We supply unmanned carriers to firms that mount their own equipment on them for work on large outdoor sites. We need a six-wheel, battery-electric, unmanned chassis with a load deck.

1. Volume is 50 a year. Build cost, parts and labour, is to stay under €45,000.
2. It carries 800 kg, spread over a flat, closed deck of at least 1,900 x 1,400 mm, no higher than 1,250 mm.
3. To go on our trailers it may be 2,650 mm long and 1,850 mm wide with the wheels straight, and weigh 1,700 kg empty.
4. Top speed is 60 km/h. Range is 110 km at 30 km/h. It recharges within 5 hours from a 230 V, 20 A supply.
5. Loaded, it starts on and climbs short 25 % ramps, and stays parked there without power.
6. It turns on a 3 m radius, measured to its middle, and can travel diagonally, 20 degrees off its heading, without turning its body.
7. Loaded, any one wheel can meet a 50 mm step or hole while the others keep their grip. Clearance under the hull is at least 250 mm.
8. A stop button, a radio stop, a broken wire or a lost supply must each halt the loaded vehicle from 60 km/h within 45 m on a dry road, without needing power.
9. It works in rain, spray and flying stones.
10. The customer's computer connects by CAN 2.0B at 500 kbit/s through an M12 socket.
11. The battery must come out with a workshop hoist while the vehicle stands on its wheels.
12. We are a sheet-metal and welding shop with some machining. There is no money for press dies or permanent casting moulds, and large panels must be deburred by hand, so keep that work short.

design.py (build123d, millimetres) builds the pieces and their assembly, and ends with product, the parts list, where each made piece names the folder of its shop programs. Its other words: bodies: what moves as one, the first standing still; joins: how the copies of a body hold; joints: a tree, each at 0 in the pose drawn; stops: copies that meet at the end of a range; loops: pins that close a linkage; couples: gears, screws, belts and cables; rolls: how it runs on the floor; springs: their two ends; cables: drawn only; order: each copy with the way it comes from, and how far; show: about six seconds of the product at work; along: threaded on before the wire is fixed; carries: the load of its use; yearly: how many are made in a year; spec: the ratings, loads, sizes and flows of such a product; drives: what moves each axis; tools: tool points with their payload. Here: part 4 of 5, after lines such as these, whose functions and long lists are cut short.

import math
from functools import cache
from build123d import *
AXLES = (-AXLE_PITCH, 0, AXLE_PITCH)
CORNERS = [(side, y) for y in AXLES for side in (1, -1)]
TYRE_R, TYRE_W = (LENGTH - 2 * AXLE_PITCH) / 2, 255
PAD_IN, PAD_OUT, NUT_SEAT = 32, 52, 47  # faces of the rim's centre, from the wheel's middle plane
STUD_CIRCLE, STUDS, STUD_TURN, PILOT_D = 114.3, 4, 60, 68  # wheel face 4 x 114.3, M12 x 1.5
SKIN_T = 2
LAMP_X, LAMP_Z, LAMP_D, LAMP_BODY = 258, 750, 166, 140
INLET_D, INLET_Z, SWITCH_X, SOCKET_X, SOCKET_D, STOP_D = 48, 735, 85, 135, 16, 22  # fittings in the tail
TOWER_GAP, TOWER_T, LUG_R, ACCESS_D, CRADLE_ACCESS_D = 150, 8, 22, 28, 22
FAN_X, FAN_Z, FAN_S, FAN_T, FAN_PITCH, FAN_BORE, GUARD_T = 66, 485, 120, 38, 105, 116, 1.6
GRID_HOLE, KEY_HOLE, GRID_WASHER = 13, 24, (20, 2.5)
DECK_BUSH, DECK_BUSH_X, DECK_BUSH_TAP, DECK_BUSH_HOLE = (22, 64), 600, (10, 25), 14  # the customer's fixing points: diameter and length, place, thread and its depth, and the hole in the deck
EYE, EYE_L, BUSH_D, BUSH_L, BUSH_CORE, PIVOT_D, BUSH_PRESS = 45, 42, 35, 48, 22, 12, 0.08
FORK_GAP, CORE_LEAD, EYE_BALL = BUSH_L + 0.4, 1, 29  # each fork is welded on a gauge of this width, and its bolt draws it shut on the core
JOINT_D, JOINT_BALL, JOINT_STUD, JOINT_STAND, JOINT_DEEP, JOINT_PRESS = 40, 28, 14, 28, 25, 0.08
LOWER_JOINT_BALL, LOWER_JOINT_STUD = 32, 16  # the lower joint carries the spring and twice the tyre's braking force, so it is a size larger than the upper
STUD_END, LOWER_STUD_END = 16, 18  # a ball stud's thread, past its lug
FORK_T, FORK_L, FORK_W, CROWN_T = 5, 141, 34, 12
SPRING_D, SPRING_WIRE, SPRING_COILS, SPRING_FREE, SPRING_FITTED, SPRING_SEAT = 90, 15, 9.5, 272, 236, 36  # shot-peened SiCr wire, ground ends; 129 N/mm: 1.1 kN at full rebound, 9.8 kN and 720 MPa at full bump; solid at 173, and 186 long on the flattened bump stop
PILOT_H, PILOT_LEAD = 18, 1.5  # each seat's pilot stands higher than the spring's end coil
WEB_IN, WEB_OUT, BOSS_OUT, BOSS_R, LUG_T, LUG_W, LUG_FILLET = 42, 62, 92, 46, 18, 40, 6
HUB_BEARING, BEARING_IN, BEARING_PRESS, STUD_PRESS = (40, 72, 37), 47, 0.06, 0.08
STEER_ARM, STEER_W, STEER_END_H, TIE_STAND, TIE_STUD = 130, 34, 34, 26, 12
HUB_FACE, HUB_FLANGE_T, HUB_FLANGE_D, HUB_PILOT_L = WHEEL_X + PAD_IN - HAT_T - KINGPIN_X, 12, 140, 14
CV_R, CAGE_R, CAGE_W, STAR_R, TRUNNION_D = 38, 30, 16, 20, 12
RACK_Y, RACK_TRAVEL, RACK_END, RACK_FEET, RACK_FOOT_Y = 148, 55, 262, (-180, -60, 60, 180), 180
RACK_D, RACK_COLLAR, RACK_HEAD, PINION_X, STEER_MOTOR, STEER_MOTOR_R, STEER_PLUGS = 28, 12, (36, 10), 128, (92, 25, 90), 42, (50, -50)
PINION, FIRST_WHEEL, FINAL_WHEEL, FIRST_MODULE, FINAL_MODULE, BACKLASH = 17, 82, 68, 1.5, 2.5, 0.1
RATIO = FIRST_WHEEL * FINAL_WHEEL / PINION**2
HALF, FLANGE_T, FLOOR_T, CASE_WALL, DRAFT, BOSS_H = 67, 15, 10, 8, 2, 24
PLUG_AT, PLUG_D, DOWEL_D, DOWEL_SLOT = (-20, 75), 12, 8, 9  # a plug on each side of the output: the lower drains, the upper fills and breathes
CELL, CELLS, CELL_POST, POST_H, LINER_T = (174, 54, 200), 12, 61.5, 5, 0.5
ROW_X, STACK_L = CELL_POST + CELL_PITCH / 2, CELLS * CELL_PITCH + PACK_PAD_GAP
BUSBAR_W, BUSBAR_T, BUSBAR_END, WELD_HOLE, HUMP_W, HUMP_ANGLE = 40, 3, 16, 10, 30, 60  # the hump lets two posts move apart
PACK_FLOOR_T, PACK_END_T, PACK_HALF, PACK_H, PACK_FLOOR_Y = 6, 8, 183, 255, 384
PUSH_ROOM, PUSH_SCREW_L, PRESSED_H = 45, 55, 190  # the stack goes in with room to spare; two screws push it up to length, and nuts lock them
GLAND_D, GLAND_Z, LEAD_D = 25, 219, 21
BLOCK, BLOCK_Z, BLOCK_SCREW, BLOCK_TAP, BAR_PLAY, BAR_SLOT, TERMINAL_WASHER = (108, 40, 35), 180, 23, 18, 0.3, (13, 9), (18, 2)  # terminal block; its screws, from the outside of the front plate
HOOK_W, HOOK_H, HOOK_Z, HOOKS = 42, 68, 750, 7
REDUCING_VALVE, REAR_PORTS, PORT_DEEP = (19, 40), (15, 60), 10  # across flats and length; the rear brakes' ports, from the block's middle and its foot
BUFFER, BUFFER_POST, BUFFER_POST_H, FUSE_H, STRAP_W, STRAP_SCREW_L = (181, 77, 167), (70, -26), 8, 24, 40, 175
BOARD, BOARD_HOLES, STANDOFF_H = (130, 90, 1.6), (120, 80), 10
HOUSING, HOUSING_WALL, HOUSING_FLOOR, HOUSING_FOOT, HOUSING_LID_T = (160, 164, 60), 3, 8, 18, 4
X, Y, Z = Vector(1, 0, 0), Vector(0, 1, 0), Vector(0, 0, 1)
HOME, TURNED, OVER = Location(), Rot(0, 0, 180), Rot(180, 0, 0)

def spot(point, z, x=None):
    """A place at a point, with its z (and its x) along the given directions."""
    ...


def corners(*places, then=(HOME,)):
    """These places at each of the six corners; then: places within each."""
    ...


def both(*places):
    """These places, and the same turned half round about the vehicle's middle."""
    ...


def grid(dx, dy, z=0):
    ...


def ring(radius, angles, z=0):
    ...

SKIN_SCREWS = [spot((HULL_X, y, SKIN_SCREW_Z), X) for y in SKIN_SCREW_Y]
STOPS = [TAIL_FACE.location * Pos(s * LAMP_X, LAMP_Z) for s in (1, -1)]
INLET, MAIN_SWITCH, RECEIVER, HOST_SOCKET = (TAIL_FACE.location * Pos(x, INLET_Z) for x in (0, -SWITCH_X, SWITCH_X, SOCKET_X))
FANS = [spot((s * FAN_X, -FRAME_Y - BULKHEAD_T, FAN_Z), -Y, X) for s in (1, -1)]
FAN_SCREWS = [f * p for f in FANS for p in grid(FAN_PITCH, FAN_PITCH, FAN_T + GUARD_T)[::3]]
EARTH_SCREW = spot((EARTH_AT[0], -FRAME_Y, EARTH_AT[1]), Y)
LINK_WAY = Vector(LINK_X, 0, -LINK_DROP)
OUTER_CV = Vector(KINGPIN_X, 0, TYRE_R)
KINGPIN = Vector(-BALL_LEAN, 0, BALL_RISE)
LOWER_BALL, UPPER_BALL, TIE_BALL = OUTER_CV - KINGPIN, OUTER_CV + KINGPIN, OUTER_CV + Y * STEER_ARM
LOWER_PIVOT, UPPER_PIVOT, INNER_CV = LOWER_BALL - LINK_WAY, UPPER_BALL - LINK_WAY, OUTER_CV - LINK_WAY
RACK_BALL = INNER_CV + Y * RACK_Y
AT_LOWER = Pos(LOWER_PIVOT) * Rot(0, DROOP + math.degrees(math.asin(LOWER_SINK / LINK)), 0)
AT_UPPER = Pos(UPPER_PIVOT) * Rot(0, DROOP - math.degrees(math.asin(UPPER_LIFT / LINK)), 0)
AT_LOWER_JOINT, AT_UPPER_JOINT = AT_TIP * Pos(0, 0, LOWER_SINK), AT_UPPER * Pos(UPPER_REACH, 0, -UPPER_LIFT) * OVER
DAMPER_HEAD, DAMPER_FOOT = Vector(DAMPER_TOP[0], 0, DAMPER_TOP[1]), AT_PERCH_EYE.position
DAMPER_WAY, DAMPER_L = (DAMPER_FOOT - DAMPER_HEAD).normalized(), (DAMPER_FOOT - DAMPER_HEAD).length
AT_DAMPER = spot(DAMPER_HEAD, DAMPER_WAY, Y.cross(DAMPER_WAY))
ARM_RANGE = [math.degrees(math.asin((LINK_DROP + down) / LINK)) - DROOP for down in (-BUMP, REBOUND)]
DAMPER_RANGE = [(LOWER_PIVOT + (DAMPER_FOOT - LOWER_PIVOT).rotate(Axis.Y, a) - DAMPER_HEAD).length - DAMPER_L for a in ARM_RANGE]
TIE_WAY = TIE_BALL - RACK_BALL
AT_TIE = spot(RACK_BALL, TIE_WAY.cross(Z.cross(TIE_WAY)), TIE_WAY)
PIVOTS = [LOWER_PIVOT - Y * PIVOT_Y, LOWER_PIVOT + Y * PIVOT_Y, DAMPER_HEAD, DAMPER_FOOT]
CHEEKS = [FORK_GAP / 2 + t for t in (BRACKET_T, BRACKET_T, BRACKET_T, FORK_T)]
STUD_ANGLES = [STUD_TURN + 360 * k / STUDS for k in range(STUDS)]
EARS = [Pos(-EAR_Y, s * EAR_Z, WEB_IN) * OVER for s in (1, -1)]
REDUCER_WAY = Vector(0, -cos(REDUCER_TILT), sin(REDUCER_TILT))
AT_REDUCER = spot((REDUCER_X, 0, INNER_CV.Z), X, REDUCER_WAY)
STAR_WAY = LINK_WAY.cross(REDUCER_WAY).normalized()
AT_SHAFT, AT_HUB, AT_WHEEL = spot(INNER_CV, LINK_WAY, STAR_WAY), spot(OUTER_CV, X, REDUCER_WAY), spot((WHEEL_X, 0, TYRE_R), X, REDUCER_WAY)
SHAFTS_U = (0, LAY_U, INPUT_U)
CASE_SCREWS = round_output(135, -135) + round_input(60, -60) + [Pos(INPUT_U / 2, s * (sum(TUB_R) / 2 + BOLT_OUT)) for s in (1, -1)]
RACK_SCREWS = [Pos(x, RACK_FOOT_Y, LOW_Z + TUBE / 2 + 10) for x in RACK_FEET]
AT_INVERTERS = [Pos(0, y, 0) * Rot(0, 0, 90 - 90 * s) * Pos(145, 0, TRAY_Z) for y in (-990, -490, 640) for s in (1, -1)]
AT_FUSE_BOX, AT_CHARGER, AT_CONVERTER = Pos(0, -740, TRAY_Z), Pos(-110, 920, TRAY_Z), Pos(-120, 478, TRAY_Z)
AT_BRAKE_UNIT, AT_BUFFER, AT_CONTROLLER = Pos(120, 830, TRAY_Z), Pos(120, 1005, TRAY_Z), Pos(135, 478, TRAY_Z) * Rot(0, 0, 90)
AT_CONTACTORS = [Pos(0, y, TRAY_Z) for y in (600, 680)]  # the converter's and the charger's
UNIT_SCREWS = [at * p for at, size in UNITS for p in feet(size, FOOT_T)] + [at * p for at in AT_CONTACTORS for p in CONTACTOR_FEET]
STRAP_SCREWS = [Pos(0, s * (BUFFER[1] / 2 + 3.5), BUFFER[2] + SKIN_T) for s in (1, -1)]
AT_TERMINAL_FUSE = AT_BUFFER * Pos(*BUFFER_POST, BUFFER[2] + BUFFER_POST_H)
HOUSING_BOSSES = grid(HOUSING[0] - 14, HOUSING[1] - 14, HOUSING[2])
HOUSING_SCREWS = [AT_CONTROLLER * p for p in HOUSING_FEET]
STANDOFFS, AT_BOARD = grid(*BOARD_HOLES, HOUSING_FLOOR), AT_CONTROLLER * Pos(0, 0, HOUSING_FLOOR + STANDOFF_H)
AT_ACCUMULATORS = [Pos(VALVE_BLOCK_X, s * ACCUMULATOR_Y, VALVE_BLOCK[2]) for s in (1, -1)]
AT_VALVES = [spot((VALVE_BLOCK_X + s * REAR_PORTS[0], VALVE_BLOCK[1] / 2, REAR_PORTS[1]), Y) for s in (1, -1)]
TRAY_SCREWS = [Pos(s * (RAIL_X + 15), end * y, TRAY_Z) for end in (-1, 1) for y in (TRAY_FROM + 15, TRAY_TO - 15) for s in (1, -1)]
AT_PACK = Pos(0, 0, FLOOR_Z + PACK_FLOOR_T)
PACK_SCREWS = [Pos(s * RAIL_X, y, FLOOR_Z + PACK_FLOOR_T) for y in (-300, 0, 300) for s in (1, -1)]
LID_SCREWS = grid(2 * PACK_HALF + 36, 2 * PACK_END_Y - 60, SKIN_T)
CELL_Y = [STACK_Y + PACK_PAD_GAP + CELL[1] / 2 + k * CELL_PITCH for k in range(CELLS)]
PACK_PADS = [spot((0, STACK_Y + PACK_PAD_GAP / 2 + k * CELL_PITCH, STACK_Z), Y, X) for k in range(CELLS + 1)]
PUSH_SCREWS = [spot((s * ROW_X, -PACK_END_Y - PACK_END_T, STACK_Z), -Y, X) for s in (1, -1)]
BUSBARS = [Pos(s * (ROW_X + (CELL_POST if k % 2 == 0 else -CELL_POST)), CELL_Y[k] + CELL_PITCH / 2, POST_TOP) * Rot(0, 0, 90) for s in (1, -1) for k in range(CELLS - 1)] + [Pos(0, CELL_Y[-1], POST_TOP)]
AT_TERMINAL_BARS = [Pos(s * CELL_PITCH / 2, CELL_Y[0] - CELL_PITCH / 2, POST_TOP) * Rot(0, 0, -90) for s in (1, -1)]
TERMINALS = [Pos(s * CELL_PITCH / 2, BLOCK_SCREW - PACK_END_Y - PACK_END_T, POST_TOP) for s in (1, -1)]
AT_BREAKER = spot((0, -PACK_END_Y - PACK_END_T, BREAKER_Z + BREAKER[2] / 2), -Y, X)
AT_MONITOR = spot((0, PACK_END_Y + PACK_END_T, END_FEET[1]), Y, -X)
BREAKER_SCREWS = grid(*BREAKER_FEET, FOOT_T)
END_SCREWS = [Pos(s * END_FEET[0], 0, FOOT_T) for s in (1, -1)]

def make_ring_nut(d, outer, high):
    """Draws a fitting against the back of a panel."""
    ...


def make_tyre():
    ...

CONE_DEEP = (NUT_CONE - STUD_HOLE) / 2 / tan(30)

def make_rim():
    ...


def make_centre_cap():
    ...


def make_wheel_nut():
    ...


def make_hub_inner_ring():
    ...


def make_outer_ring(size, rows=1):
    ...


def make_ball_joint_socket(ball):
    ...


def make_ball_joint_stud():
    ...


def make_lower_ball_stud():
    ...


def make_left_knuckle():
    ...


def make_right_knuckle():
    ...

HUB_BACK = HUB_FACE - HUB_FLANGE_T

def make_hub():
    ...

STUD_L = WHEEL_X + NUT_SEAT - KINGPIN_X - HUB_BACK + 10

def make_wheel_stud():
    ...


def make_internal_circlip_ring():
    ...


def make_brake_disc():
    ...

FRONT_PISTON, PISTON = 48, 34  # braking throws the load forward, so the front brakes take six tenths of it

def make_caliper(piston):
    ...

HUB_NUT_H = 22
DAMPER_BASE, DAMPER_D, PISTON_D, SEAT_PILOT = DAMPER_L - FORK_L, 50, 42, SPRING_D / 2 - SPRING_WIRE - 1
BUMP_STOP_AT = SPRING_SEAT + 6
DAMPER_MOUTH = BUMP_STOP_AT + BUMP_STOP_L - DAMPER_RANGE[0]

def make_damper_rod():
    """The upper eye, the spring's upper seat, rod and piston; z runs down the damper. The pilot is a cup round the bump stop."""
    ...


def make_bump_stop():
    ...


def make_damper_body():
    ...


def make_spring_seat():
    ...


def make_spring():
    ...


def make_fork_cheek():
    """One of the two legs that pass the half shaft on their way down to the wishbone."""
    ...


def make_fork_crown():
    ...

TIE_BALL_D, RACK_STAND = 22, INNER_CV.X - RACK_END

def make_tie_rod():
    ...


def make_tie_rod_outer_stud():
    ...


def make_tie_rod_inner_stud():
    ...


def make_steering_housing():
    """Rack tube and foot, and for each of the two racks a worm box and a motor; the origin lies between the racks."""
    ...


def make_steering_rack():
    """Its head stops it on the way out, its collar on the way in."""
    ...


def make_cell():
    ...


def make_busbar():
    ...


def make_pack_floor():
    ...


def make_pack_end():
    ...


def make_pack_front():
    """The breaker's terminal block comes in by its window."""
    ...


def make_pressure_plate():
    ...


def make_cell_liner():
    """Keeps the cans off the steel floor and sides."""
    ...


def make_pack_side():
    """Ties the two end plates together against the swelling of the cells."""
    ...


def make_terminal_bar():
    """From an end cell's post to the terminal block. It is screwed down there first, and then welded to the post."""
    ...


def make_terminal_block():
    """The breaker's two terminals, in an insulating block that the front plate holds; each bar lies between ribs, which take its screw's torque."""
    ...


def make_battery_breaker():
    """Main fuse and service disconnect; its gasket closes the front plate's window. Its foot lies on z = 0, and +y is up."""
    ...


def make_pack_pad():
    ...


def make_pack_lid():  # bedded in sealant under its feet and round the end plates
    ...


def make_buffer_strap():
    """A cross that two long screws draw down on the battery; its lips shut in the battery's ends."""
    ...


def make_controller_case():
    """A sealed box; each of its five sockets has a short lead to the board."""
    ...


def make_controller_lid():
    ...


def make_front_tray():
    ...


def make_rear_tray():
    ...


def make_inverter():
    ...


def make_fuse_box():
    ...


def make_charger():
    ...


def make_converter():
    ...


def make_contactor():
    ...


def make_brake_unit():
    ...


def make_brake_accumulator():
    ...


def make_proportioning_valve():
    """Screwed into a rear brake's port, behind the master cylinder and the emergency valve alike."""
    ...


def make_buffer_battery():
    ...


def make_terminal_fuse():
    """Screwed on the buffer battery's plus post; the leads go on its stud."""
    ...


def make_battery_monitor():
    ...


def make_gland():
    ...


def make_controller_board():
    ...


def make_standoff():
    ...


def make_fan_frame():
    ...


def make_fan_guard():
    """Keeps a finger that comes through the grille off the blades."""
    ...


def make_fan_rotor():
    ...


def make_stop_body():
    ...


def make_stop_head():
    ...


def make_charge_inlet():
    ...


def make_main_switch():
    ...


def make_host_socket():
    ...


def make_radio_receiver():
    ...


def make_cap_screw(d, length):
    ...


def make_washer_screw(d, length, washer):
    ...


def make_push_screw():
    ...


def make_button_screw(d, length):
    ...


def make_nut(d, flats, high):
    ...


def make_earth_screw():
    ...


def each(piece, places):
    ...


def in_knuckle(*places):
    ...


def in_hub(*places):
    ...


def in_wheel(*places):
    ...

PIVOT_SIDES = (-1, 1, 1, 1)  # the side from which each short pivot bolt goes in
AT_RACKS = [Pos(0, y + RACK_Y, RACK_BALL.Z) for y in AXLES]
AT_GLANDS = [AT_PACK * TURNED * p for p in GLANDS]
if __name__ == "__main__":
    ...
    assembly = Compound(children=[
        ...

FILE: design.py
        *each(make_nut(12, 18, 13), corners(*(spot(p - Y * s * c, -Y * s) for p, s, c in zip(PIVOTS, PIVOT_SIDES, CHEEKS)), spot(UPPER_PIVOT - Y * (TOWER_GAP / 2 + TOWER_T), -Y), spot(TIE_BALL - Z * (TIE_STAND + LUG_T), -Z))),  # Lock nut
        *each(make_ball_joint_socket(JOINT_BALL), corners(AT_UPPER_JOINT)),  # Ball joint
        *each(make_ball_joint_stud(), corners(spot(UPPER_BALL, -Z))),  # Ball stud
        *each(make_nut(JOINT_STUD, 21, 14), corners(spot(UPPER_BALL - Z * (JOINT_STAND + LUG_T), -Z, Y))),  # Ball stud nut
        *each(make_ball_joint_socket(LOWER_JOINT_BALL), corners(AT_LOWER_JOINT)),  # Lower ball joint
        *each(make_lower_ball_stud(), corners(spot(LOWER_BALL, Z))),  # Lower ball stud
        *each(make_nut(LOWER_JOINT_STUD, 24, 16), corners(spot(LOWER_BALL + Z * (JOINT_STAND + LUG_T), Z, Y))),  # Lower ball stud nut
        *each(make_left_knuckle(), in_knuckle(HOME)[::2]),  # Left knuckle
        *each(make_right_knuckle(), in_knuckle(HOME)[1::2]),  # Right knuckle
        *each(make_hub_inner_ring(), in_knuckle(Pos(0, 0, BEARING_IN))),  # Hub bearing inner
        *each(make_outer_ring(HUB_BEARING, 2), in_knuckle(Pos(0, 0, BEARING_IN))),  # Hub bearing outer
        *each(make_internal_circlip_ring(), in_knuckle(Pos(0, 0, BEARING_IN + HUB_BEARING[2]))),  # Circlip
        *each(make_hub(), in_hub(HOME)),  # Hub
        *each(make_nut(22, 32, HUB_NUT_H), in_hub(Pos(0, 0, HUB_FACE))),  # Hub nut
        *each(make_wheel_stud(), in_hub(*ring(STUD_CIRCLE / 2, STUD_ANGLES, HUB_BACK))),  # Wheel stud
        *each(make_brake_disc(), in_hub(HOME)),  # Brake disc
        *each(make_caliper(FRONT_PISTON), in_knuckle(HOME)[:2]),  # Front caliper
        *each(make_caliper(PISTON), in_knuckle(HOME)[2:]),  # Caliper
        *each(make_cap_screw(10, 35), in_knuckle(*EARS)),  # Caliper screw, thread lock
        *each(make_damper_rod(), corners(AT_DAMPER)),  # Damper rod
        *each(make_damper_body(), corners(AT_DAMPER)),  # Damper body
        *each(make_bump_stop(), corners(AT_DAMPER * Pos(0, 0, BUMP_STOP_AT))),  # Bump stop
        *each(make_spring(), corners(AT_DAMPER * Pos(0, 0, SPRING_SEAT))),  # Spring
        *each(make_spring_seat(), corners(AT_DAMPER * Pos(0, 0, SPRING_SEAT + SPRING_FITTED))),  # Spring seat
        *each(make_fork_crown(), corners(spot(DAMPER_FOOT - DAMPER_WAY * FORK_L, DAMPER_WAY, Y))),  # Fork crown
        *each(make_fork_cheek(), corners(*(spot(DAMPER_FOOT + Y * s * (FORK_GAP + FORK_T) / 2, Y, DAMPER_WAY) for s in (-1, 1)))),  # Fork cheek
        *each(make_cap_screw(12, 30), corners(AT_DAMPER * Pos(0, 0, DAMPER_BASE + CROWN_T))),  # Fork screw, thread lock
        *each(make_steering_housing(), AT_RACKS),  # Steering unit
        *each(make_steering_rack(), corners(Pos(0, RACK_Y, RACK_BALL.Z))),  # Steering rack
        *each(make_cap_screw(8, 20), [Pos(0, y, 0) * p for y in AXLES for p in RACK_SCREWS]),  # Steering screw, thread lock
        *each(make_tie_rod(), corners(AT_TIE)),  # Tie rod
        *each(make_tie_rod_inner_stud(), corners(spot(RACK_BALL, -X))),  # Tie rod inner stud
        *each(make_tie_rod_outer_stud(), corners(spot(TIE_BALL, -Z))),  # Tie rod outer stud
        *each(make_rim(), in_wheel(HOME)),  # Rim
        *each(make_tyre(), in_wheel(HOME)),  # Tyre
        *each(make_centre_cap(), in_wheel(Pos(0, 0, PAD_OUT))),  # Centre cap
        *each(make_wheel_nut(), in_wheel(*ring(STUD_CIRCLE / 2, STUD_ANGLES, NUT_SEAT))),  # Wheel nut
        AT_PACK * make_pack_floor(),  # Battery floor-1
        AT_PACK * make_pack_front(),  # Battery front plate-1
        AT_PACK * TURNED * make_pack_end(),  # Battery end plate-1
        *each(make_pack_side(), [AT_PACK * p for p in both(HOME)]),  # Battery side plate
        AT_PACK * make_cell_liner(),  # Cell liner-1
        *each(make_pack_pad(), [AT_PACK * p for p in PACK_PADS]),  # Battery pad
        *each(make_cell(), [AT_PACK * Pos(s * ROW_X, y, LINER_T) for s in (1, -1) for y in CELL_Y]),  # Cell
        AT_PACK * make_pressure_plate(),  # Pressure plate-1
        *each(make_push_screw(), [AT_PACK * p * Pos(0, 0, PUSH_SCREW_L - PUSH_ROOM) for p in PUSH_SCREWS]),  # Push screw, thread lock
        *each(make_nut(10, 16, 8.4), [AT_PACK * p for p in PUSH_SCREWS]),  # Push screw nut
        *each(make_busbar(), [AT_PACK * p for p in BUSBARS]),  # Busbar
        *each(make_terminal_bar(), [AT_PACK * p for p in AT_TERMINAL_BARS]),  # Terminal bar
        *each(make_washer_screw(8, 20, TERMINAL_WASHER), [AT_PACK * p * Pos(0, 0, BUSBAR_T) for p in TERMINALS]),  # Terminal screw
        AT_PACK * make_terminal_block(),  # Terminal block-1
        AT_PACK * AT_BREAKER * make_battery_breaker(),  # Battery breaker-1
        *each(make_gland(), AT_GLANDS),  # Battery gland
        AT_PACK * AT_MONITOR * make_battery_monitor(),  # Battery management unit-1
        AT_PACK * make_pack_lid(),  # Battery lid-1
        *each(make_cap_screw(8, 16), PACK_SCREWS),  # Battery screw, thread lock
        HOME * make_front_tray(),  # Front tray-1
        HOME * make_rear_tray(),  # Rear tray-1
        *each(make_cap_screw(6, 16), TRAY_SCREWS),  # Tray screw, thread lock
        *each(make_cap_screw(6, 12), UNIT_SCREWS + HOUSING_SCREWS + [AT_PACK * AT_MONITOR * p for p in END_SCREWS] + [AT_PACK * AT_BREAKER * p for p in BREAKER_SCREWS]),  # Unit screw, thread lock
        *each(make_button_screw(6, 8), [AT_PACK * p for p in LID_SCREWS]),  # Cover screw, thread lock
        *each(make_inverter(), AT_INVERTERS),  # Inverter
        AT_FUSE_BOX * make_fuse_box(),  # Power distribution unit-1
        AT_CHARGER * make_charger(),  # Charger-1
        AT_CONVERTER * make_converter(),  # Converter-1
        *each(make_contactor(), AT_CONTACTORS),  # Branch contactor
        AT_BRAKE_UNIT * make_brake_unit(),  # Brake unit-1
        *each(make_brake_accumulator(), [AT_BRAKE_UNIT * p for p in AT_ACCUMULATORS]),  # Brake accumulator
        *each(make_proportioning_valve(), [AT_BRAKE_UNIT * p for p in AT_VALVES]),  # Proportioning valve
        AT_BUFFER * make_buffer_battery(),  # Buffer battery-1
        AT_TERMINAL_FUSE * make_terminal_fuse(),  # Terminal fuse-1
        AT_BUFFER * make_buffer_strap(),  # Buffer strap-1
        *each(make_cap_screw(6, STRAP_SCREW_L), [AT_BUFFER * p for p in STRAP_SCREWS]),  # Strap screw, nylon patch
        AT_CONTROLLER * make_controller_case(),  # Controller case-1
        *each(make_standoff(), [AT_CONTROLLER * p for p in STANDOFFS]),  # Standoff
        AT_BOARD * make_controller_board(),  # Controller board-1
        *each(make_cap_screw(3, 6), [AT_BOARD * p for p in grid(*BOARD_HOLES, BOARD[2])]),  # Board screw, thread lock
        AT_CONTROLLER * make_controller_lid(),  # Controller lid-1
        *each(make_cap_screw(4, 12), [AT_CONTROLLER * p * Pos(0, 0, HOUSING_LID_T) for p in HOUSING_BOSSES]),  # Lid screw, thread lock
        *each(make_fan_frame(), FANS),  # Fan frame
        *each(make_fan_rotor(), FANS),  # Fan rotor
        *each(make_fan_guard(), [f * Pos(0, 0, FAN_T) for f in FANS]),  # Fan guard
        *each(make_cap_screw(4, 45), FAN_SCREWS),  # Fan screw, thread lock
        *each(make_earth_screw(), both(EARTH_SCREW)),  # Earth screw
        *each(make_stop_body(), STOPS),  # Emergency stop
        *each(make_stop_head(), STOPS),  # Emergency stop head
        *each(make_ring_nut(STOP_D, 29, 6), STOPS),  # Emergency stop nut
        INLET * make_charge_inlet(),  # Charge inlet-1
        INLET * make_ring_nut(INLET_D, 60, 8),  # Charge inlet nut-1
        MAIN_SWITCH * make_main_switch(),  # Main switch-1
        MAIN_SWITCH * make_ring_nut(INLET_D, 60, 8),  # Main switch nut-1
        HOST_SOCKET * make_host_socket(),  # Host socket-1
        RECEIVER * make_radio_receiver(),  # Radio receiver-1
        *each(make_ring_nut(SOCKET_D, 22, 4), [HOST_SOCKET, RECEIVER]),  # Panel nut
    ])


# ---------------------------------------------------------------- product

STEEL, STRONG, GEAR_STEEL = "mild steel S235", "structural steel S355", "case-hardening steel 16MnCr5"
PANEL, HUB_STEEL, SPRING_STEEL = "steel DC01", "alloy steel 42CrMo4", "spring steel"
LIGHT, CONDUCTOR, CAST_LIGHT, FOAM, FILM = "aluminium 5052-H32", "aluminium 1050-H14", "aluminium A356", "foam", "PC V0"
DARK, WHITE, BLACK, MID_GREY = "#3a3b3d paint", "#f4f4f2 paint", "#2b2b2c paint", "#707072 paint"
AXLE_NAMES = ("front", "middle", "rear")
CORNER_NAMES = [f"{axle} {side}" for axle in AXLE_NAMES for side in ("left", "right")]
STROKE = [math.trunc(100 * s) / 100 for s in DAMPER_RANGE]
JACKING = 1.5  # the leaning kingpin presses a steered wheel down, and its spring gives so much
MOTOR_TORQUE, EFFICIENCY, TOP_SPEED, PAYLOAD, MASS = (12, 60), 0.96, 60, 800, 1480


def made(material, finish, *names):
    return {n: {"folder": n.lower().replace(" ", "_"), "material": material, "finish": finish} for n in names}


def bought(what, material, finish, grams, *threads):
    return {"bought": what, "material": material, "finish": finish, "grams": grams, **({"threads": list(threads)} if threads else {})}


def thread(male, d, pitch, start, end, place=HOME):
    return {"male": male, "d": d, "pitch": pitch, "from": xyz((place * Pos(0, 0, start)).position), "to": xyz((place * Pos(0, 0, end)).position)}


def bearing(name, what, grams):
    return {f"{name} {part}": bought(what, "bearing steel 100Cr6", "bright steel", round(grams * share)) for part, share in (("inner", 0.4), ("outer", 0.6))}


def xyz(v):
    return [round(c, 4) for c in v]


def copies(name, *numbers):
    return [f"{name}-{k}" for k in numbers]


def span(name, first, last):
    return copies(name, *range(first, last + 1))


MOTOR = "sealed IP67 permanent-magnet synchronous motor 76.8 V 4.5 kW, 12 N m rated, 60 N m peak, 9000 rpm, with resolver, winding sensor, booted terminals and shaft seal"
HALF_SHAFT = "half shaft with two booted constant-velocity joints, the inner one plunging 10 each way, splines 6 x 23 x 28, snap ring, 1500 N m"
BUSH = "bonded rubber pivot bush 12 x 35 x 48"
EYE_JOINT = "sealed cross-axis ball joint 12 x 35 x 48, 30 kN"
BALL_JOINT = "sealed suspension ball joint, press-in 40, taper 1:10, stud M14 x 1.5"
LOWER_BALL_JOINT = "sealed load-carrying suspension ball joint, ball 32, press-in 40, taper 1:10, quenched and tempered stud M16 x 1.5"
DAMPER = "coil-over damper, threaded body M50 x 1.5, with bump and rebound stops"
STEERING = "sealed twin electric rack and pinion steering unit 12 V 700 W: two racks of 4.5 kN, each with a 350 W brushless motor, worm 18:1 and absolute encoder; CAN driver"
TIE_ROD = "adjustable tie rod with two sealed ball ends, taper 1:10"
HEADLAMP = "round LED headlamp 166 mm, 12 V 30 W"
FAN = "sealed IP68 vehicle fan 120 x 38, 12 V 7 W, closed corners"
STOP = "low sealed emergency stop button, IP67, twist release, 2 NC, M22"
DISCONNECT = "sealed IP67 panel-mounted battery disconnect 80 V: 400 A fuse, two-pole service plug, and a block with two tinned copper terminals M8"
CONTROLLER_BOX = "die-cast IP67 enclosure 160 x 164 x 64 with gasketed lid, pressure vent and five sealed sockets"
CALIPER = "floating hydraulic brake caliper with pads, piston {}, port M10 x 1, and self-locking electric parking actuator 12 V, 900 N m"
CALIPER_THREADS = [thread(False, 10, 1.5, -20, -40, p) for p in EARS]

pieces = {
    **made(STEEL, DARK, "Lower rail", "Middle rail", "Waist rail", "Cross member", "Rack member", "Frame post", "Deck post", "Post cap", "Tower plate", "Rear tower plate", "Upper lug", "Cradle", "Bulkhead", "Pivot bracket", "Damper bracket", "Cable hook"),
    **made(STEEL, DARK, "Ledge", "Belly plate", "Battery floor", "Battery front plate", "Battery end plate", "Battery side plate", "Pressure plate", "Battery lid", "Buffer strap"),
    **made(STRONG, DARK, "Side bearer", "End bearer", "Corner bearer", "Axle bearer", "Cross bearer", "Hatch bearer", "Bearer seat", "Deck bush", "Bush spacer", "Arm tip", "Arm leg", "Arm perch", "Pivot eye", "Upper eye", "Fork crown", "Fork cheek"),
    **made("structural steel S690QL", DARK, "Upper arm"),
    **made(PANEL, WHITE, "Side skin", "Cowl", "Flare", "Wing", "Corner plate", "End panel", "Brow", "Nose", "Tail", "Gusset"),
    **made(PANEL, MID_GREY, "Arch liner"),
    **made(PANEL, DARK, "Front splash plate", "Splash plate", "Rear splash plate"),
    **made(LIGHT, BLACK, "Deck half"),
    **made(LIGHT, "aluminium", "Front tray", "Rear tray"),
    **made(CONDUCTOR, "aluminium", "Busbar", "Terminal bar"),
    **made(CAST_LIGHT, "aluminium", "Reducer case", "Reducer cover"),
    **made(GEAR_STEEL, "bright steel", "Output shaft", "Final gear", "Lay pinion", "First gear", "Input pinion"),
    **made(HUB_STEEL, DARK, "Left knuckle", "Right knuckle"),
    **made(HUB_STEEL, "zinc steel", "Hub"),
    **made(SPRING_STEEL, DARK, "Spring"),
    **made(FOAM, "black foam", "Battery pad", "Deck gasket"),
    **made(FILM, "black plastic", "Cell liner"),
    **made("FR4", "green plastic", "Controller board"),
    **{name: {"bought": what, "finish": "zinc steel"} for name, what in {
        "Belly screw, thread lock": "ISO7380 M8x12", "Deck screw, thread lock": "ISO7380 M6x16", "Skin screw, thread lock": "ISO7380 M6x12", "Liner screw, thread lock": "ISO7380 M6x12", "Clinch nut": "CLINCH M6", "Case dowel": "ISO2338 8x20",
        "Case screw, thread lock": "ISO4762 M8x25", "Cradle screw, thread lock": "ISO4762 M10x40", "Motor screw, thread lock": "ISO4762 M8x25",
        "Caliper screw, thread lock": "ISO4762 M10x35", "Fork screw, thread lock": "ISO4762 M12x30", "Steering screw, thread lock": "ISO4762 M8x20", "Battery screw, thread lock": "ISO4762 M8x16", "Unit screw, thread lock": "ISO4762 M6x12", "Tray screw, thread lock": "ISO4762 M6x16", "Cover screw, thread lock": "ISO7380 M6x8",
        "Board screw, thread lock": "ISO4762 M3x6", "Lid screw, thread lock": "ISO4762 M4x12", "Push screw, thread lock": "ISO4017 M10x55", "Push screw nut": "ISO4032 M10", "Fan screw, thread lock": "ISO4762 M4x45"}.items()},
    "Blind rivet": {**bought("closed-end sealing blind rivet ISO 15976 4.8 x 11", "mild steel", "zinc steel", 2.3), "set": True},
    "Pivot bolt": bought("hexagon bolt DIN 931 M12 x 80, 10.9", "steel", "zinc steel", 86, thread(True, PIVOT_D, 1.75, -50, -80)),
    "Upper bolt": bought("hexagon bolt DIN 931 M12 x 300, 10.9", "steel", "zinc steel", 281, thread(True, PIVOT_D, 1.75, -251, -300)),
    "Grid screw, thread lock": bought("socket head screw M10 x 20, 8.8, with captive washer 20 x 2.5", "steel", "zinc steel", 27, thread(True, 10, 1.5, 0, GRID_WASHER[1] - 20)),

    "Grommet": {**bought("rubber grommet for a 16 mm hole, 16 x 12, 2 mm panel", "rubber", "black rubber", 1.0), "flexible": True},
    "Seam seal": bought("self-adhesive closed-cell EPDM foam tape 3 x 3", "foam", "black foam", 2),
    "Deck plug, nylon patch": bought("hexagon socket set screw M10 x 12 with a nylon locking patch", "steel", "zinc steel", 5, thread(True, DECK_BUSH_TAP[0], 1.5, 0, -12)),
    "Lock nut": bought("all-metal lock nut ISO 7042 M12, class 10", "steel", "zinc steel", 17, thread(False, PIVOT_D, 1.75, 0, 13)),
    "Earth screw": bought("earthing screw M6 x 10 with captive toothed washer and ring lugs", "steel", "zinc steel", 6, thread(True, 6, 1, 0, -8)),
    "Final key": bought("parallel key DIN6885 A 14 x 9 x 36, steel C45", "steel C45", "bright steel", 33),
    "First key": bought("parallel key DIN6885 A 8 x 7 x 20, steel C45", "steel C45", "bright steel", 8),
    **bearing("Output back bearing", "ball bearing 6208, 40 x 80 x 18", 370),
    **bearing("Output front bearing", "ball bearing 6009, 45 x 75 x 16", 245),
    **bearing("Lay bearing", "ball bearing 6305, 25 x 62 x 17", 230),
    **bearing("Input back bearing", "sealed and greased ball bearing 6203-2RZ, 17 x 40 x 12", 65),
    **bearing("Input front bearing", "sealed and greased ball bearing 6006-2RZ, 30 x 55 x 13", 120),
    **bearing("Hub bearing", "sealed double-row angular-contact wheel bearing 40 x 72 x 37, bore corners R4.5", 560),
    "Output seal": bought("rotary shaft seal 45 x 62 x 8, type A, nbr", "rubber", "black rubber", 25.1),
    "Drain plug": bought("magnetic screw plug M12 x 1.5 with a captive seal", "mild steel", "zinc steel", 13, thread(True, PLUG_D, 1.5, 0, -10)),
    "Filler plug": bought("breather screw plug M12 x 1.5 with a captive seal", "mild steel", "zinc steel", 13, thread(True, PLUG_D, 1.5, 0, -10)),
    "Level plug": bought("screw plug M12 x 1.5 with a captive seal", "mild steel", "zinc steel", 13, thread(True, PLUG_D, 1.5, 0, -10)),
    "Motor stator": bought(MOTOR, "aluminium", DARK, 12500),
    "Motor rotor": bought(MOTOR, "steel", "bright steel", 5800),
    "Inner joint": bought(HALF_SHAFT, "steel", "blackened steel", 1900),
    "Snap ring": {**bought(HALF_SHAFT, "spring steel", "blackened spring steel", 1), "flexible": True},
    "Half shaft": bought(HALF_SHAFT, "steel", "blackened steel", 1500),
    "Joint cage": bought(HALF_SHAFT, "steel", "bright steel", 200),
    "Outer joint": bought(HALF_SHAFT, "steel", "blackened steel", 1450, thread(True, 22, 1.5, HUB_FACE - 5, HUB_FACE + HUB_NUT_H + 3)),
    "Hub nut": bought("hub lock nut M22 x 1.5", "steel", "zinc steel", 85, thread(False, 22, 1.5, 0, HUB_NUT_H)),
    "Bush": bought(BUSH, "steel", "blackened steel", 85),
    "Bush core": bought(BUSH, "steel", "zinc steel", 98),
    "Eye joint": bought(EYE_JOINT, "steel", "blackened steel", 130),
    "Eye joint ball": bought(EYE_JOINT, "steel", "bright steel", 125),
    "Ball joint": bought(BALL_JOINT, "steel", "blackened steel", 260),
    "Ball stud": bought(BALL_JOINT, "steel", "bright steel", 160, thread(True, JOINT_STUD, 1.5, JOINT_STAND + LUG_T - 3, JOINT_STAND + LUG_T + STUD_END)),
    "Ball stud nut": bought("all-metal lock nut M14 x 1.5, class 10", "steel", "zinc steel", 25, thread(False, JOINT_STUD, 1.5, 0, 14)),
    "Lower ball joint": bought(LOWER_BALL_JOINT, "steel", "blackened steel", 250),
    "Lower ball stud": bought(LOWER_BALL_JOINT, "steel", "bright steel", 220, thread(True, LOWER_JOINT_STUD, 1.5, JOINT_STAND + LUG_T - 3, JOINT_STAND + LUG_T + LOWER_STUD_END)),
    "Lower ball stud nut": bought("all-metal lock nut M16 x 1.5, class 10", "steel", "zinc steel", 37, thread(False, LOWER_JOINT_STUD, 1.5, 0, 16)),
    "Circlip": {**bought("bore circlip DIN 472 72 x 2.5, groove 75 x 2.65", "spring steel", "blackened spring steel", 20.066), "flexible": True},
    "Wheel stud": bought("knurled press-in wheel stud M12 x 1.5", "steel", "zinc steel", 48, thread(True, 12, 1.5, HUB_FLANGE_T + 6, STUD_L)),
    "Wheel nut": bought("closed wheel nut M12 x 1.5, 60 degree cone", "steel", "chrome", 30, thread(False, 12, 1.5, -CONE_DEEP, 12)),
    "Brake disc": bought("brake disc 240 x 10, 4 x 114.3", "cast iron", "cast iron", 3400),
    "Front caliper": bought(CALIPER.format(FRONT_PISTON), "cast iron", DARK, 4500, *CALIPER_THREADS),
    "Caliper": bought(CALIPER.format(PISTON), "cast iron", DARK, 3900, *CALIPER_THREADS),
    "Damper rod": bought(DAMPER, "steel", "blackened steel", 1200),
    "Damper body": bought(DAMPER, "steel", DARK, 1500, thread(True, DAMPER_D, 1.5, DAMPER_MOUTH + 60, DAMPER_BASE - 8), thread(False, 12, 1.75, DAMPER_BASE, DAMPER_BASE - 22)),
    "Bump stop": bought(DAMPER, "TPU", "black rubber", 30),
    "Spring seat": bought("threaded spring seat M50 x 1.5 with clamp screw", "aluminium", "black anodised aluminium", 125, thread(False, DAMPER_D, 1.5, -PILOT_H, 12)),
    "Steering unit": bought(STEERING, "aluminium", DARK, 13500),
    "Steering rack": bought(STEERING, "steel", "bright steel", 1050, thread(False, 14, 1.5, 0, -22, spot((RACK_END, 0, 0), X))),
    "Tie rod": bought(TIE_ROD, "steel", "blackened steel", 850),
    "Tie rod inner stud": bought(TIE_ROD, "steel", "bright steel", 90, thread(True, 14, 1.5, RACK_STAND, RACK_STAND + 18)),
    "Tie rod outer stud": bought(TIE_ROD, "steel", "bright steel", 90, thread(True, 12, 1.75, TIE_STAND + LUG_T - 3, TIE_STAND + LUG_T + STUD_END)),
    "Rim": bought("cast alloy rim 14 x 8, 4 x 114.3 with 60 degree seats, six paired spokes, with valve", "aluminium", "polished aluminium", 7500),
    "Tyre": bought("tubeless off-road tyre 29 x 10 - 14, 8 ply, 560 kg", "rubber", "#303030 rubber", 19000),
    "Centre cap": bought("snap-in centre cap 68", "ABS", "chrome", 25),
    "Headlamp": bought(HEADLAMP, "aluminium", "chrome", 850, thread(True, LAMP_BODY, 2, 0, -18)),
    "Headlamp lens": bought(HEADLAMP, "PC", "clear", 60),
    "Headlamp ring": bought("lamp clamping ring M140 x 2", "aluminium", "aluminium", 80, thread(False, LAMP_BODY, 2, -SKIN_T, -SKIN_T - 8)),
    "Cell": bought("prismatic lithium iron phosphate cell 3.2 V 202 Ah", "aluminium", "blue plastic", 3950),
    "Terminal screw": bought("socket head screw M8 x 20, 8.8, with captive conical spring washer 18 x 2", "steel", "zinc steel", 16, thread(True, 8, 1.25, 0, TERMINAL_WASHER[1] - 20)),
    "Battery breaker": bought(DISCONNECT, "PA6-GF30", "orange plastic", 2600),
    "Terminal block": bought(DISCONNECT, "PA6-GF30", "orange plastic", 350, *(thread(False, 8, 1.25, 0, -BLOCK_TAP, p) for p in TERMINALS)),
    "Battery gland": bought("venting brass cable gland M25 x 1.5 for cables of 9 to 16", "brass", "nickel", 60, thread(True, GLAND_D, 1.5, 0, -PACK_END_T)),
    "Battery management unit": bought("IP67 battery management and protection unit for 24 cells, 76.8 V 15.5 kWh, with thermistors, two contactor drivers, 12 V supply and CAN", "aluminium", "black anodised aluminium", 700),
    "Inverter": bought("IP67 motor inverter 80 V with a 200 V link, 80 A rated, 300 A peak, two-channel stop input, active short circuit on stop and on overvoltage, resolver input, CAN", "aluminium", "aluminium", 3400),
    "Power distribution unit": bought("IP67 power distribution unit 80 V 500 A: two drive contactors, precharge, relays for lamps and fans, branch fuses for 80 V and 12 V", "aluminium", "black anodised aluminium", 6500),
    "Charger": bought("IP67 on-board charger 230 V to 87.6 V, 4 kW, CAN", "aluminium", "aluminium", 7000),
    "Converter": bought("IP67 DC/DC converter 80 V to 13.8 V, 3 kW, with output fuse", "aluminium", "aluminium", 3900),
    "Branch contactor": bought("sealed two-pole DC contactor 100 V 100 A, normally open, coil 12 V 3 W", "PA6-GF30", "black plastic", 220),
    "Brake unit": bought("sealed fail-safe electro-hydraulic brake unit 12 V: two circuits, each with an accumulator port and a normally open emergency valve (75 bar), pressure sensors, six parking brake drivers, two supply inputs, CAN", "aluminium", "aluminium", 5600, *(thread(False, 18, 1.5, 0, -16, p) for p in AT_ACCUMULATORS), *(thread(False, 10, 1, 0, -PORT_DEEP - 2, p) for p in AT_VALVES)),
    "Proportioning valve": bought("screw-in brake proportioning valve M10 x 1, knee 10 bar, slope 0.15", "steel", "zinc steel", 70, thread(True, 10, 1, 0, -PORT_DEEP)),
    "Brake accumulator": bought("diaphragm accumulator for brake fluid 0.075 l, 250 bar, M18 x 1.5", "steel", "black paint", 700, thread(True, 18, 1.5, 0, -12)),
    "Buffer battery": bought("sealed lead-acid buffer battery 12 V 20 Ah", "ABS", "black plastic", 6000, thread(False, 6, 1, BUFFER_POST_H, BUFFER_POST_H - 10, Pos(*BUFFER_POST, BUFFER[2]))),
    "Terminal fuse": bought("twin battery terminal fuse 32 V, 250 A and 40 A, with holder, studs M6 and M8", "copper", "red plastic", 45, thread(True, 6, 1, 0, -8)),
    "Strap screw, nylon patch": bought("hold-down bolt M6 x 175 with a nylon locking patch, steel 8.8", "mild steel", "zinc steel", 41, thread(True, 6, 1, 18 - STRAP_SCREW_L, -STRAP_SCREW_L)),
    "Controller case": bought(CONTROLLER_BOX, "aluminium", "aluminium", 980, *(thread(False, 3, 0.5, 0, 1 - HOUSING_FLOOR, p) for p in STANDOFFS), *(thread(False, 4, 0.7, 0, -12, p) for p in HOUSING_BOSSES)),
    "Controller lid": bought(CONTROLLER_BOX, "aluminium", "aluminium", 280),
    "Standoff": bought("hexagon standoff M3 x 10, male and female", "brass", "nickel", 2, thread(True, 3, 0.5, 0, -6), thread(False, 3, 0.5, STANDOFF_H, STANDOFF_H - 7)),
    "Fan frame": bought(FAN, "PBT-GF30", "black plastic", 180),
    "Fan rotor": bought(FAN, "PBT-GF30", "dark grey plastic", 124),
    "Fan guard": bought("wire finger guard for a 120 fan", "mild steel", "blackened steel", 40),
    "Emergency stop": bought(STOP, "PA6", "yellow plastic", 42, thread(True, STOP_D, 1.5, 0, -13)),
    "Emergency stop head": bought(STOP, "PA6", "red plastic", 14),
    "Emergency stop nut": bought("panel nut M22 x 1.5", "PA6", "grey plastic", 4, thread(False, STOP_D, 1.5, -SKIN_T, -SKIN_T - 6)),
    "Charge inlet": bought("sealed charge inlet 230 V 20 A with cap", "PA6", "black plastic", 120, thread(True, INLET_D, 1.5, 0, -20)),
    "Charge inlet nut": bought("panel nut M48 x 1.5", "PA6", "black plastic", 12, thread(False, INLET_D, 1.5, -SKIN_T, -SKIN_T - 8)),
    "Main switch": bought("sealed battery main switch 12 V 300 A with a lockable knob, panel mounted", "PA6", "red plastic", 205, thread(True, INLET_D, 1.5, 0, -20)),
    "Main switch nut": bought("panel nut M48 x 1.5", "PA6", "black plastic", 12, thread(False, INLET_D, 1.5, -SKIN_T, -SKIN_T - 8)),
    "Host socket": bought("sealed M12 panel socket, 5 poles, CAN", "brass", "nickel", 22, thread(True, SOCKET_D, 1.5, 0, -12)),
    "Radio receiver": bought("remote-control receiver with radio stop and aerial, panel mounted, 12 V, CAN", "ASA", "black plastic", 110, thread(True, SOCKET_D, 1.5, 0, -12)),
    "Panel nut": bought("panel nut M16 x 1.5", "brass", "nickel", 5, thread(False, SOCKET_D, 1.5, -SKIN_T, -SKIN_T - 4)),
}

bodies, joints, loops, couples, stops, springs, drives, joins, bench = {"frame": []}, [], [], [], [], [], [], [], []


def joint(name, kind, on, at, axis, **more):
    joints.append({"name": name, "type": kind, "on": on, "moves": more.pop("moves", name), "at": xyz(at), "axis": xyz(axis), **more})


def join(how, first, *others):
    joins.extend([first, other, how] for other in others)


def put(names, way=None, travel=0):
    names = [names] if isinstance(names, str) else list(names)
    return {"put": names, **({"from": xyz(Vector(way).normalized()), "travel": travel} if way else {})}


def put_by(names, *moves):
    return {"put": [names] if isinstance(names, str) else list(names), "path": [xyz(m) for m in moves]}


def group(name, *steps):
    return {"group": name, "steps": list(steps)}


class Corner:
    """The copies, points and directions of one of the six corners."""

    def __init__(self, index):
        self.index, self.name, (self.side, self.y) = index, CORNER_NAMES[index], CORNERS[index]
        self.axle, self.out = index // 2, X * self.side
        self.knuckle = f"{'Left' if self.side > 0 else 'Right'} knuckle-{self.axle + 1}"
        self.caliper = f"Caliper-{index - 1}" if self.axle else f"Front caliper-{index + 1}"

    def __call__(self, name, k=0, per=1):
        return f"{name}-{self.index * per + k + 1}"

    def all(self, name, per):
        return [self(name, k, per) for k in range(per)]

    def rings(self, name, k=0, per=1):
        return [self(f"{name} {part}", k, per) for part in ("inner", "outer")]

    def way(self, v):
        return Vector(self.side * v.X, v.Y, v.Z)

    def at(self, v):
        return self.way(v) + Y * self.y

    def body(self, name):
        return f"{self.name} {name}"


ALL = [Corner(k) for k in range(len(CORNERS))]

for k, fan in enumerate(FANS, 1):
    bodies[f"fan {k}"] = [f"Fan rotor-{k}"]
    joint(f"fan {k}", "hinge", "frame", fan.position, Y)

for c in ALL:
    b, bush, core, nut = c.body, c.all("Bush", 4), c.all("Bush core", 4), c.all("Lock nut", 6)
    sleeves, balls, upper_eyes, rack, unit = c.all("Eye joint", 2), c.all("Eye joint ball", 2), c.all("Upper eye", 2), c("Steering rack"), f"Steering unit-{c.axle + 1}"
    legs, eyes, bolts = c.all("Arm leg", 2), c.all("Pivot eye", 3), c.all("Pivot bolt", 4)
    sockets, studs = [c("Lower ball joint"), c("Ball joint")], [c("Lower ball stud"), c("Ball stud")]
    bodies.update({
        b("rack"): [rack, c("Tie rod inner stud")],
        b("lower arm"): [c("Arm tip"), *legs, c("Arm perch"), *eyes, *bush[:2], sleeves[1], sockets[0]],
        b("upper arm"): [c("Upper arm"), *upper_eyes, *bush[2:], sockets[1]],
        b("knuckle"): [c.knuckle, c("Hub bearing outer"), c("Circlip"), *studs, c("Lower ball stud nut"), c("Ball stud nut"), c("Tie rod outer stud"), nut[5], c.caliper, *c.all("Caliper screw, thread lock", 2)],
        b("wheel"): [c("Hub"), c("Hub bearing inner"), c("Outer joint"), c("Hub nut"), *c.all("Wheel stud", STUDS), c("Brake disc"), c("Rim"), c("Tyre"), c("Centre cap"), *c.all("Wheel nut", STUDS)],
        b("tie rod"): [c("Tie rod")],
        b("damper rod"): [c("Damper rod"), sleeves[0], c("Bump stop"), c("Spring")],
        b("damper"): [c("Damper body"), c("Spring seat"), c("Fork crown"), *c.all("Fork cheek", 2), c("Fork screw, thread lock"), balls[1], bolts[3], nut[3]],
        b("inner cage"): [c("Joint cage", 0, 2)],
        b("half shaft"): [c("Half shaft")],
        b("outer cage"): [c("Joint cage", 1, 2)],
        b("output"): [c("Output shaft"), c("Final gear"), c("Final key"), c("Output back bearing inner"), c("Output front bearing inner"), c("Inner joint"), c("Snap ring")],
        b("lay shaft"): [c("Lay pinion"), c("First gear"), c("First key"), *c.all("Lay bearing inner", 2)],
        b("rotor"): [c("Motor rotor"), c("Input pinion"), c("Input back bearing inner"), c("Input front bearing inner")]})
    joint(b("steering"), "slide", "frame", c.at(Vector(PINION_X, RACK_Y, RACK_BALL.Z)), X, moves=b("rack"), range=[-RACK_TRAVEL, RACK_TRAVEL], after={b("damper"): -JACKING})
    joint(b("lower arm"), "hinge", "frame", c.at(LOWER_PIVOT), Y * c.side, range=[round(a, 2) for a in ARM_RANGE])
    joint(b("upper arm"), "hinge", "frame", c.at(UPPER_PIVOT), Y * c.side)
    joint(b("kingpin"), "ball", b("lower arm"), c.at(LOWER_BALL), c.way(KINGPIN).normalized(), moves=b("knuckle"))
    joint(b("wheel"), "hinge", b("knuckle"), c.at(AT_WHEEL.position), X, after={b("steering"): 0, b("damper"): 0})
    joint(b("tie rod"), "ball", b("rack"), c.at(RACK_BALL), c.way(TIE_WAY).normalized())
    joint(b("damper rod"), "hinge", "frame", c.at(DAMPER_HEAD), Y)
    joint(b("damper"), "slide", b("damper rod"), c.at(DAMPER_HEAD + DAMPER_WAY * DAMPER_MOUTH), c.way(DAMPER_WAY), range=STROKE, holds_by=[c("Spring"), c("Spring seat")], after={b("steering"): 0, b("wheel"): 0})
    for name, u in zip(("output", "lay shaft", "rotor"), SHAFTS_U):
        joint(b(name), "hinge", "frame", c.at((AT_REDUCER * Pos(u, 0, HALF)).position), X)
    joint(b("inner cage"), "hinge", b("output"), c.at(INNER_CV), c.way(REDUCER_WAY))
    joint(b("half shaft"), "hinge", b("inner cage"), c.at(INNER_CV), c.way(STAR_WAY))
    joint(b("outer cage"), "hinge", b("half shaft"), c.at(OUTER_CV), c.way(STAR_WAY))
    loops += [{"between": [b("upper arm"), b("knuckle")], "type": "ball", "at": xyz(c.at(UPPER_BALL))},
              {"between": [b("tie rod"), b("knuckle")], "type": "ball", "at": xyz(c.at(TIE_BALL))},
              *({"between": [b("outer cage"), b("wheel")], "at": xyz(c.at(OUTER_CV + REDUCER_WAY * s * (CAGE_R + 3))), "axis": xyz(c.way(REDUCER_WAY))} for s in (1, -1)),
              {"between": [b("damper"), b("lower arm")], "at": xyz(c.at(DAMPER_FOOT)), "axis": [0, 1, 0]}]
    couples += [{"follows": b("lay shaft"), "drive": b("output"), "ratio": -FINAL_WHEEL / PINION, "between": [c("Lay pinion"), c("Final gear")]},
                {"follows": b("rotor"), "drive": b("lay shaft"), "ratio": -FIRST_WHEEL / PINION, "between": [c("Input pinion"), c("First gear")]}]
    # The travel ends where the bump stop first touches
    stops += [{"joint": b("damper"), "at": at, "between": [c(part), c("Damper body")]} for at, part in zip(STROKE, ("Bump stop", "Damper rod"))]
    stops += [{"joint": b("steering"), "at": s * RACK_TRAVEL, "between": [rack, unit]} for s in (-1, 1)]
    springs.append({"copy": c("Spring"), "from": [b("damper rod"), xyz(c.at(DAMPER_HEAD + DAMPER_WAY * SPRING_SEAT))], "to": [b("damper"), xyz(c.at(DAMPER_HEAD + DAMPER_WAY * (SPRING_SEAT + SPRING_FITTED)))]})
    drives.append({"joint": b("steering"), "by": [unit, rack], "rated": 2250, "peak": 4500, "speed": 65})
    drives.append({"joint": b("wheel"), "by": [c("Motor stator"), c("Motor rotor")], "rated": round(MOTOR_TORQUE[0] * RATIO * EFFICIENCY), "peak": round(MOTOR_TORQUE[1] * RATIO * EFFICIENCY), "speed": round(math.degrees(TOP_SPEED / 3.6 * 1000 / TYRE_R)), "brake": True})

    # MAG welds of the frame, the arms and the cowl
    low, middle, waist = (f"{rail} rail-{c.index % 2 + 1}" for rail in ("Lower", "Middle", "Waist"))
    for tower in (c("Tower plate"), c("Rear tower plate")):
        join("weld", tower, low, middle, waist)
    join("weld", c("Rear tower plate"), c("Bush spacer"))
    join("weld", middle, c("Upper lug"))
    join("weld", low, *c.all("Pivot bracket", 2), f"Cross member-{c.axle + 1}", f"Rack member-{c.axle + 1}")
    join("weld", middle, f"Cross member-{c.axle + 5}")
    join("weld", c("Cradle"), f"Cross member-{c.axle + 1}", f"Rack member-{c.axle + 1}")
    join("weld", waist, c("Damper bracket"), c("Deck post"))
    join("weld", c("Deck post"), c("Post cap"))
    join("weld", c("Cowl"), f"Side skin-{c.index % 2 + 1}")
    for leg, eye in zip(legs, eyes):
        join("weld", leg, c("Arm tip"), c("Arm perch"), eye)
    join("weld", c("Arm perch"), eyes[2])
    join("weld", c("Upper arm"), *upper_eyes)
    join("weld", c("Fork crown"), *c.all("Fork cheek", 2))
    for part, seat in zip(bush + sleeves + sockets, (*eyes[:2], *upper_eyes, c("Damper rod"), eyes[2], c("Arm tip"), c("Upper arm"))):
        join("press", part, seat)
    join("press", c("Output shaft"), c("Final gear"), c("Output back bearing inner"), c("Output front bearing inner"))
    join("press", c("Lay pinion"), c("First gear"), *c.all("Lay bearing inner", 2))
    join("press", c("Input pinion"), c("Input back bearing inner"), c("Input front bearing inner"))
    join("press", c("Reducer case"), *c.all("Case dowel", 2))
    join("press", c("Reducer cover"), c("Output seal"))
    join("press", c.knuckle, c("Hub bearing outer"), *studs, c("Tie rod outer stud"))  # the studs are wedged in their tapers
    join("press", c("Hub"), c("Hub bearing inner"), *c.all("Wheel stud", STUDS))
    join("press", c("Rim"), c("Tyre"))  # the air presses the beads on their seats and against the flanges
    join("snap", c("Centre cap"), c("Rim"))

    out, radial, up_arm, down_damper = c.out, c.way(REDUCER_WAY), c.way(Plane(AT_LOWER).z_dir), c.way(DAMPER_WAY)
    up_plate, along_arm = c.way(Plane(AT_UPPER).z_dir), c.way(LINK_WAY)
    bench += [
        # Each bearing is pressed on its shaft by its inner ring; the three shafts are held in mesh, and their outer rings slide into the case together
        group(b("output shaft"), put(c("Output shaft")), put(c("Final key"), radial, 20), put(c("Final gear"), out, 90), put(c.rings("Output back bearing"), -out, 30), put(c.rings("Output front bearing"), out, 40)),
        group(b("lay pinion"), put(c("Lay pinion")), put(c("First key"), radial, 20), put(c("First gear"), -out, 60), put(c.rings("Lay bearing", 0, 2), -out, 30), put(c.rings("Lay bearing", 1, 2), out, 30)),
        group(b("input pinion"), put(c("Input pinion")), put(c.rings("Input back bearing"), -out, 30), put(c.rings("Input front bearing"), out, 30)),
        group(b("gear set"), put("@" + b("lay pinion")), put("@" + b("output shaft"), -radial, 60), put("@" + b("input pinion"), radial, 60)),
        group(b("reducer"), put(c("Reducer case")), put([c("Drain plug"), c("Filler plug"), c("Level plug")], -out, 20), put(c.all("Case dowel", 2), out, 20), put("@" + b("gear set"), out, 80),
              put(c("Reducer cover"), out, 90), put(c.all("Case screw, thread lock", len(CASE_SCREWS)), out, 90), put(c("Output seal"), out, 20)),
        group(b("lower wishbone"), put(c("Arm tip")), put(legs[0], -Y, 200), put(legs[1], Y, 200), put(c("Arm perch"), -along_arm, 250), put(eyes[:2], -along_arm, 50), put(eyes[2], up_arm, 30),
              put([bush[0], core[0]], -Y, 60), put([bush[1], core[1]], Y, 60), put([sleeves[1], balls[1]], Y, 60), put_by([sockets[0], studs[0]], up_arm * -30.5, Z * -70)),
        group(b("upper wishbone"), put(c("Upper arm")), put(upper_eyes, -along_arm, 30), put([bush[2], core[2]], -Y, 60), put([bush[3], core[3]], Y, 60), put_by([sockets[1], studs[1]], up_plate * 33, Z * 70)),
        group(b("hub"), put(c("Hub")), put(c.all("Wheel stud", STUDS), -out, 70)),
        group(b("fork"), put(c("Fork crown")), put(c.all("Fork cheek", 2), c.way(Plane(AT_DAMPER).x_dir), 50)),
        group(b("strut"), put([c("Damper rod"), c("Damper body"), c("Bump stop")]), put([sleeves[0], balls[0]], Y, 70), put(c("Spring"), down_damper, 280), put(c("Spring seat"), down_damper, 90), put("@" + b("fork"), down_damper, 30), put(c("Fork screw, thread lock"), down_damper, 170)),
        group(b("corner"), put(c.knuckle), put(c.rings("Hub bearing"), out, 60), put(c("Circlip"), out, 20), put("@" + b("hub"), out, 60),
              put("@" + b("upper wishbone"), Z, 60), put_by(c("Ball stud nut"), Z * -18, Y * -160),
              put([c("Outer joint"), c("Half shaft"), c("Inner joint"), c("Snap ring"), *c.all("Joint cage", 2)], -out, 110), put(c("Hub nut"), out, 40),
              put(c("Lower ball stud nut"), -Y, 160), put("@" + b("lower wishbone"), -Z, 60),  # the nut lies under the joint's bell, as on a car; a crowfoot holds it on its lug, and draws the stud up
              put("@" + b("strut"), -down_damper, 320), put(bolts[3], Y, 240), put(nut[3], -Y, 240),
              put_by([c("Tie rod"), c("Tie rod inner stud"), c("Tie rod outer stud")], Z * 40, Y * 200), put(nut[5], -Z, 200),
              put(c("Brake disc"), out, 80), put(c.caliper, -Y, 90), put(c.all("Caliper screw, thread lock", 2), -out, 60)),
        group(b("tyre"), put(c("Rim")), put(c("Tyre"), out, 260))]  # the tyre is levered over the flange, its beads in the well

PACK_ENDS = ("Battery front plate-1", "Battery end plate-1")
for k in (1, 2):
    join("weld", f"Lower rail-{k}", "Cross member-4", *copies("Frame post", k, k + 2))
    join("weld", f"Middle rail-{k}", *copies("Frame post", k, k + 2))
    join("weld", f"Waist rail-{k}", *span("Cable hook", HOOKS * (k - 1) + 1, HOOKS * k))
    join("weld", f"Bulkhead-{k}", *copies("Middle rail", 1, 2), *copies("Waist rail", 1, 2), f"Cross member-{3 * k - 2}")
    join("weld", f"Side bearer-{k}", *span("Axle bearer", 1, 2), *span("Cross bearer", 1, 2), f"Ledge-{k}", *copies("Corner bearer", k, 5 - k), *copies("Bearer seat", k, k + 2, k + 4))
    join("weld", f"Axle bearer-{k}", *copies("Deck bush", 2 * k - 1, 2 * k))
    join("weld", f"Cross bearer-{k}", *copies("Deck bush", 2 * k + 3, 2 * k + 4))
    join("glue", f"Side bearer-{k}", f"Deck gasket-{k}")
    join("glue", f"End bearer-{k}", f"End panel-{k}")
    join("weld", f"End bearer-{k}", *copies("Corner bearer", 2 * k - 1, 2 * k))
    join("weld", f"Flare-{k}", f"Wing-{k}", *copies("Corner plate", k, 5 - k))
    join("weld", f"Wing-{k}", *copies("Corner plate", k, 5 - k))
    join("weld", f"Middle rail-{k}", f"Front splash plate-{k}", *copies("Splash plate", k, k + 2), f"Rear splash plate-{k}")  # stitch welds, sealed between
    join("weld", ("Nose-1", "Tail-1")[k - 1], *copies("Gusset", 2 * k - 1, 2 * k))
    join("weld", "Battery floor-1", PACK_ENDS[k - 1], f"Battery side plate-{k}")
    join("weld", f"Battery side plate-{k}", *PACK_ENDS)
    join("weld", f"Terminal bar-{k}", f"Cell-{CELLS * (k - 1) + 1}")
    join("press", ("Nose-1", "Tail-1")[k - 1], *span("Clinch nut", 8 * k - 7, 8 * k))
join("glue", "Deck half-1", "Seam seal-1")
join("glue", "Cell liner-1", "Battery floor-1", *span("Cell", 1, 2 * CELLS))  # elastic heat-conducting adhesive, which cures once the stack is pushed up
for k, behind_it in enumerate([*span("Cell", 1, CELLS), PACK_ENDS[1]], 1):
    join("glue", f"Battery pad-{k}", behind_it)
join("glue", "Battery pad-1", "Pressure plate-1")
for row in (0, 1):
    for k in range(1, CELLS):
        join("weld", f"Busbar-{row * (CELLS - 1) + k}", *copies("Cell", row * CELLS + k, row * CELLS + k + 1))  # laser welds
join("weld", f"Busbar-{len(BUSBARS)}", *copies("Cell", CELLS, 2 * CELLS))

SIDES, ENDS = ((1, X), (2, -X)), ((1, -Y), (2, Y))
UNIT_NAMES = [*span("Inverter", 1, 6), "Power distribution unit-1", "Charger-1", "Converter-1", *copies("Branch contactor", 1, 2), "Brake unit-1", "Controller case-1"]
STACKED = (Y * -15, Z * 310)  # cells and pads are set in from the rear plate forward, each against the last
LAST_UNIT_SCREW = len(UNIT_SCREWS + HOUSING_SCREWS)


def of_side(name, side, per=1, only=None):
    return [c(name, k, per) for c in ALL[side - 1::2] for k in only or range(per)]


def cap_screws(end, side):
    first = 2 * len(SKIN_SCREWS) + 8 * (end - 1) + 4 * (side != end)
    return span("Skin screw, thread lock", first + 1, first + 4)


order = [
    put("Lower rail-1"), put(span("Cross member", 1, 4) + span("Rack member", 1, 3), -X, 50), put("Lower rail-2", -X, 50), put(span("Cradle", 1, 6), Z, 80),
    *(put(of_side("Pivot bracket", k, 2), way, 30) for k, way in SIDES), put(span("Frame post", 1, 4) + span("Tower plate", 1, 6) + span("Rear tower plate", 1, 6), Z, 30), put(span("Bush spacer", 1, 6), Y, 120),
    put(copies("Middle rail", 1, 2), Z, 200), put(span("Cross member", 5, 7), Z, 200), put(copies("Waist rail", 1, 2), Z, 50), *(put(of_side("Upper lug", k), way, 100) for k, way in SIDES),
    *(put(of_side("Damper bracket", k), way, 100) for k, way in SIDES), *(put(f"Bulkhead-{k}", way, 30) for k, way in ENDS), *(put([f"Front splash plate-{k}", *copies("Splash plate", k, k + 2), f"Rear splash plate-{k}"], way, 120) for k, way in SIDES),
    put(span("Cable hook", 1, 2 * HOOKS), Z, 80), put(span("Deck post", 1, 6), Z, 30), put(span("Post cap", 1, 6), Z, 30),
    *bench,
    put(["@" + c.body("reducer") for c in ALL], Z, 760),
    *(step for k, way in SIDES for step in (put(of_side("Cradle screw, thread lock", k, 4), way, 300), *(put([c("Motor stator"), c("Motor rotor")], way, 260) for c in ALL[k - 1::2]), put(of_side("Motor screw, thread lock", k, 4), way, 240))),
    *(put_by([f"Steering unit-{k}", *copies("Steering rack", 2 * k - 1, 2 * k)], Z * 3, X * 660) for k in (1, 2, 3)), put(span("Steering screw, thread lock", 1, 12), Z, 60),
    # A carrier holds each corner's links at ride height while it slides in; the tie rod's inner stud is then screwed into its rack by its hexagon
    *(put("@" + c.body("corner"), c.out, 320) for c in ALL),
    put([c("Pivot bolt", 0, 4) for c in ALL], -Y, 85), put([c("Pivot bolt", 1, 4) for c in ALL], Y, 85), put([c("Pivot bolt", 2, 4) for c in ALL], Y, 140), *(put_by(of_side("Upper bolt", k)[:2], Y * 305, way * 560) for k, way in SIDES), put(copies("Upper bolt", 5, 6), Y, 420),
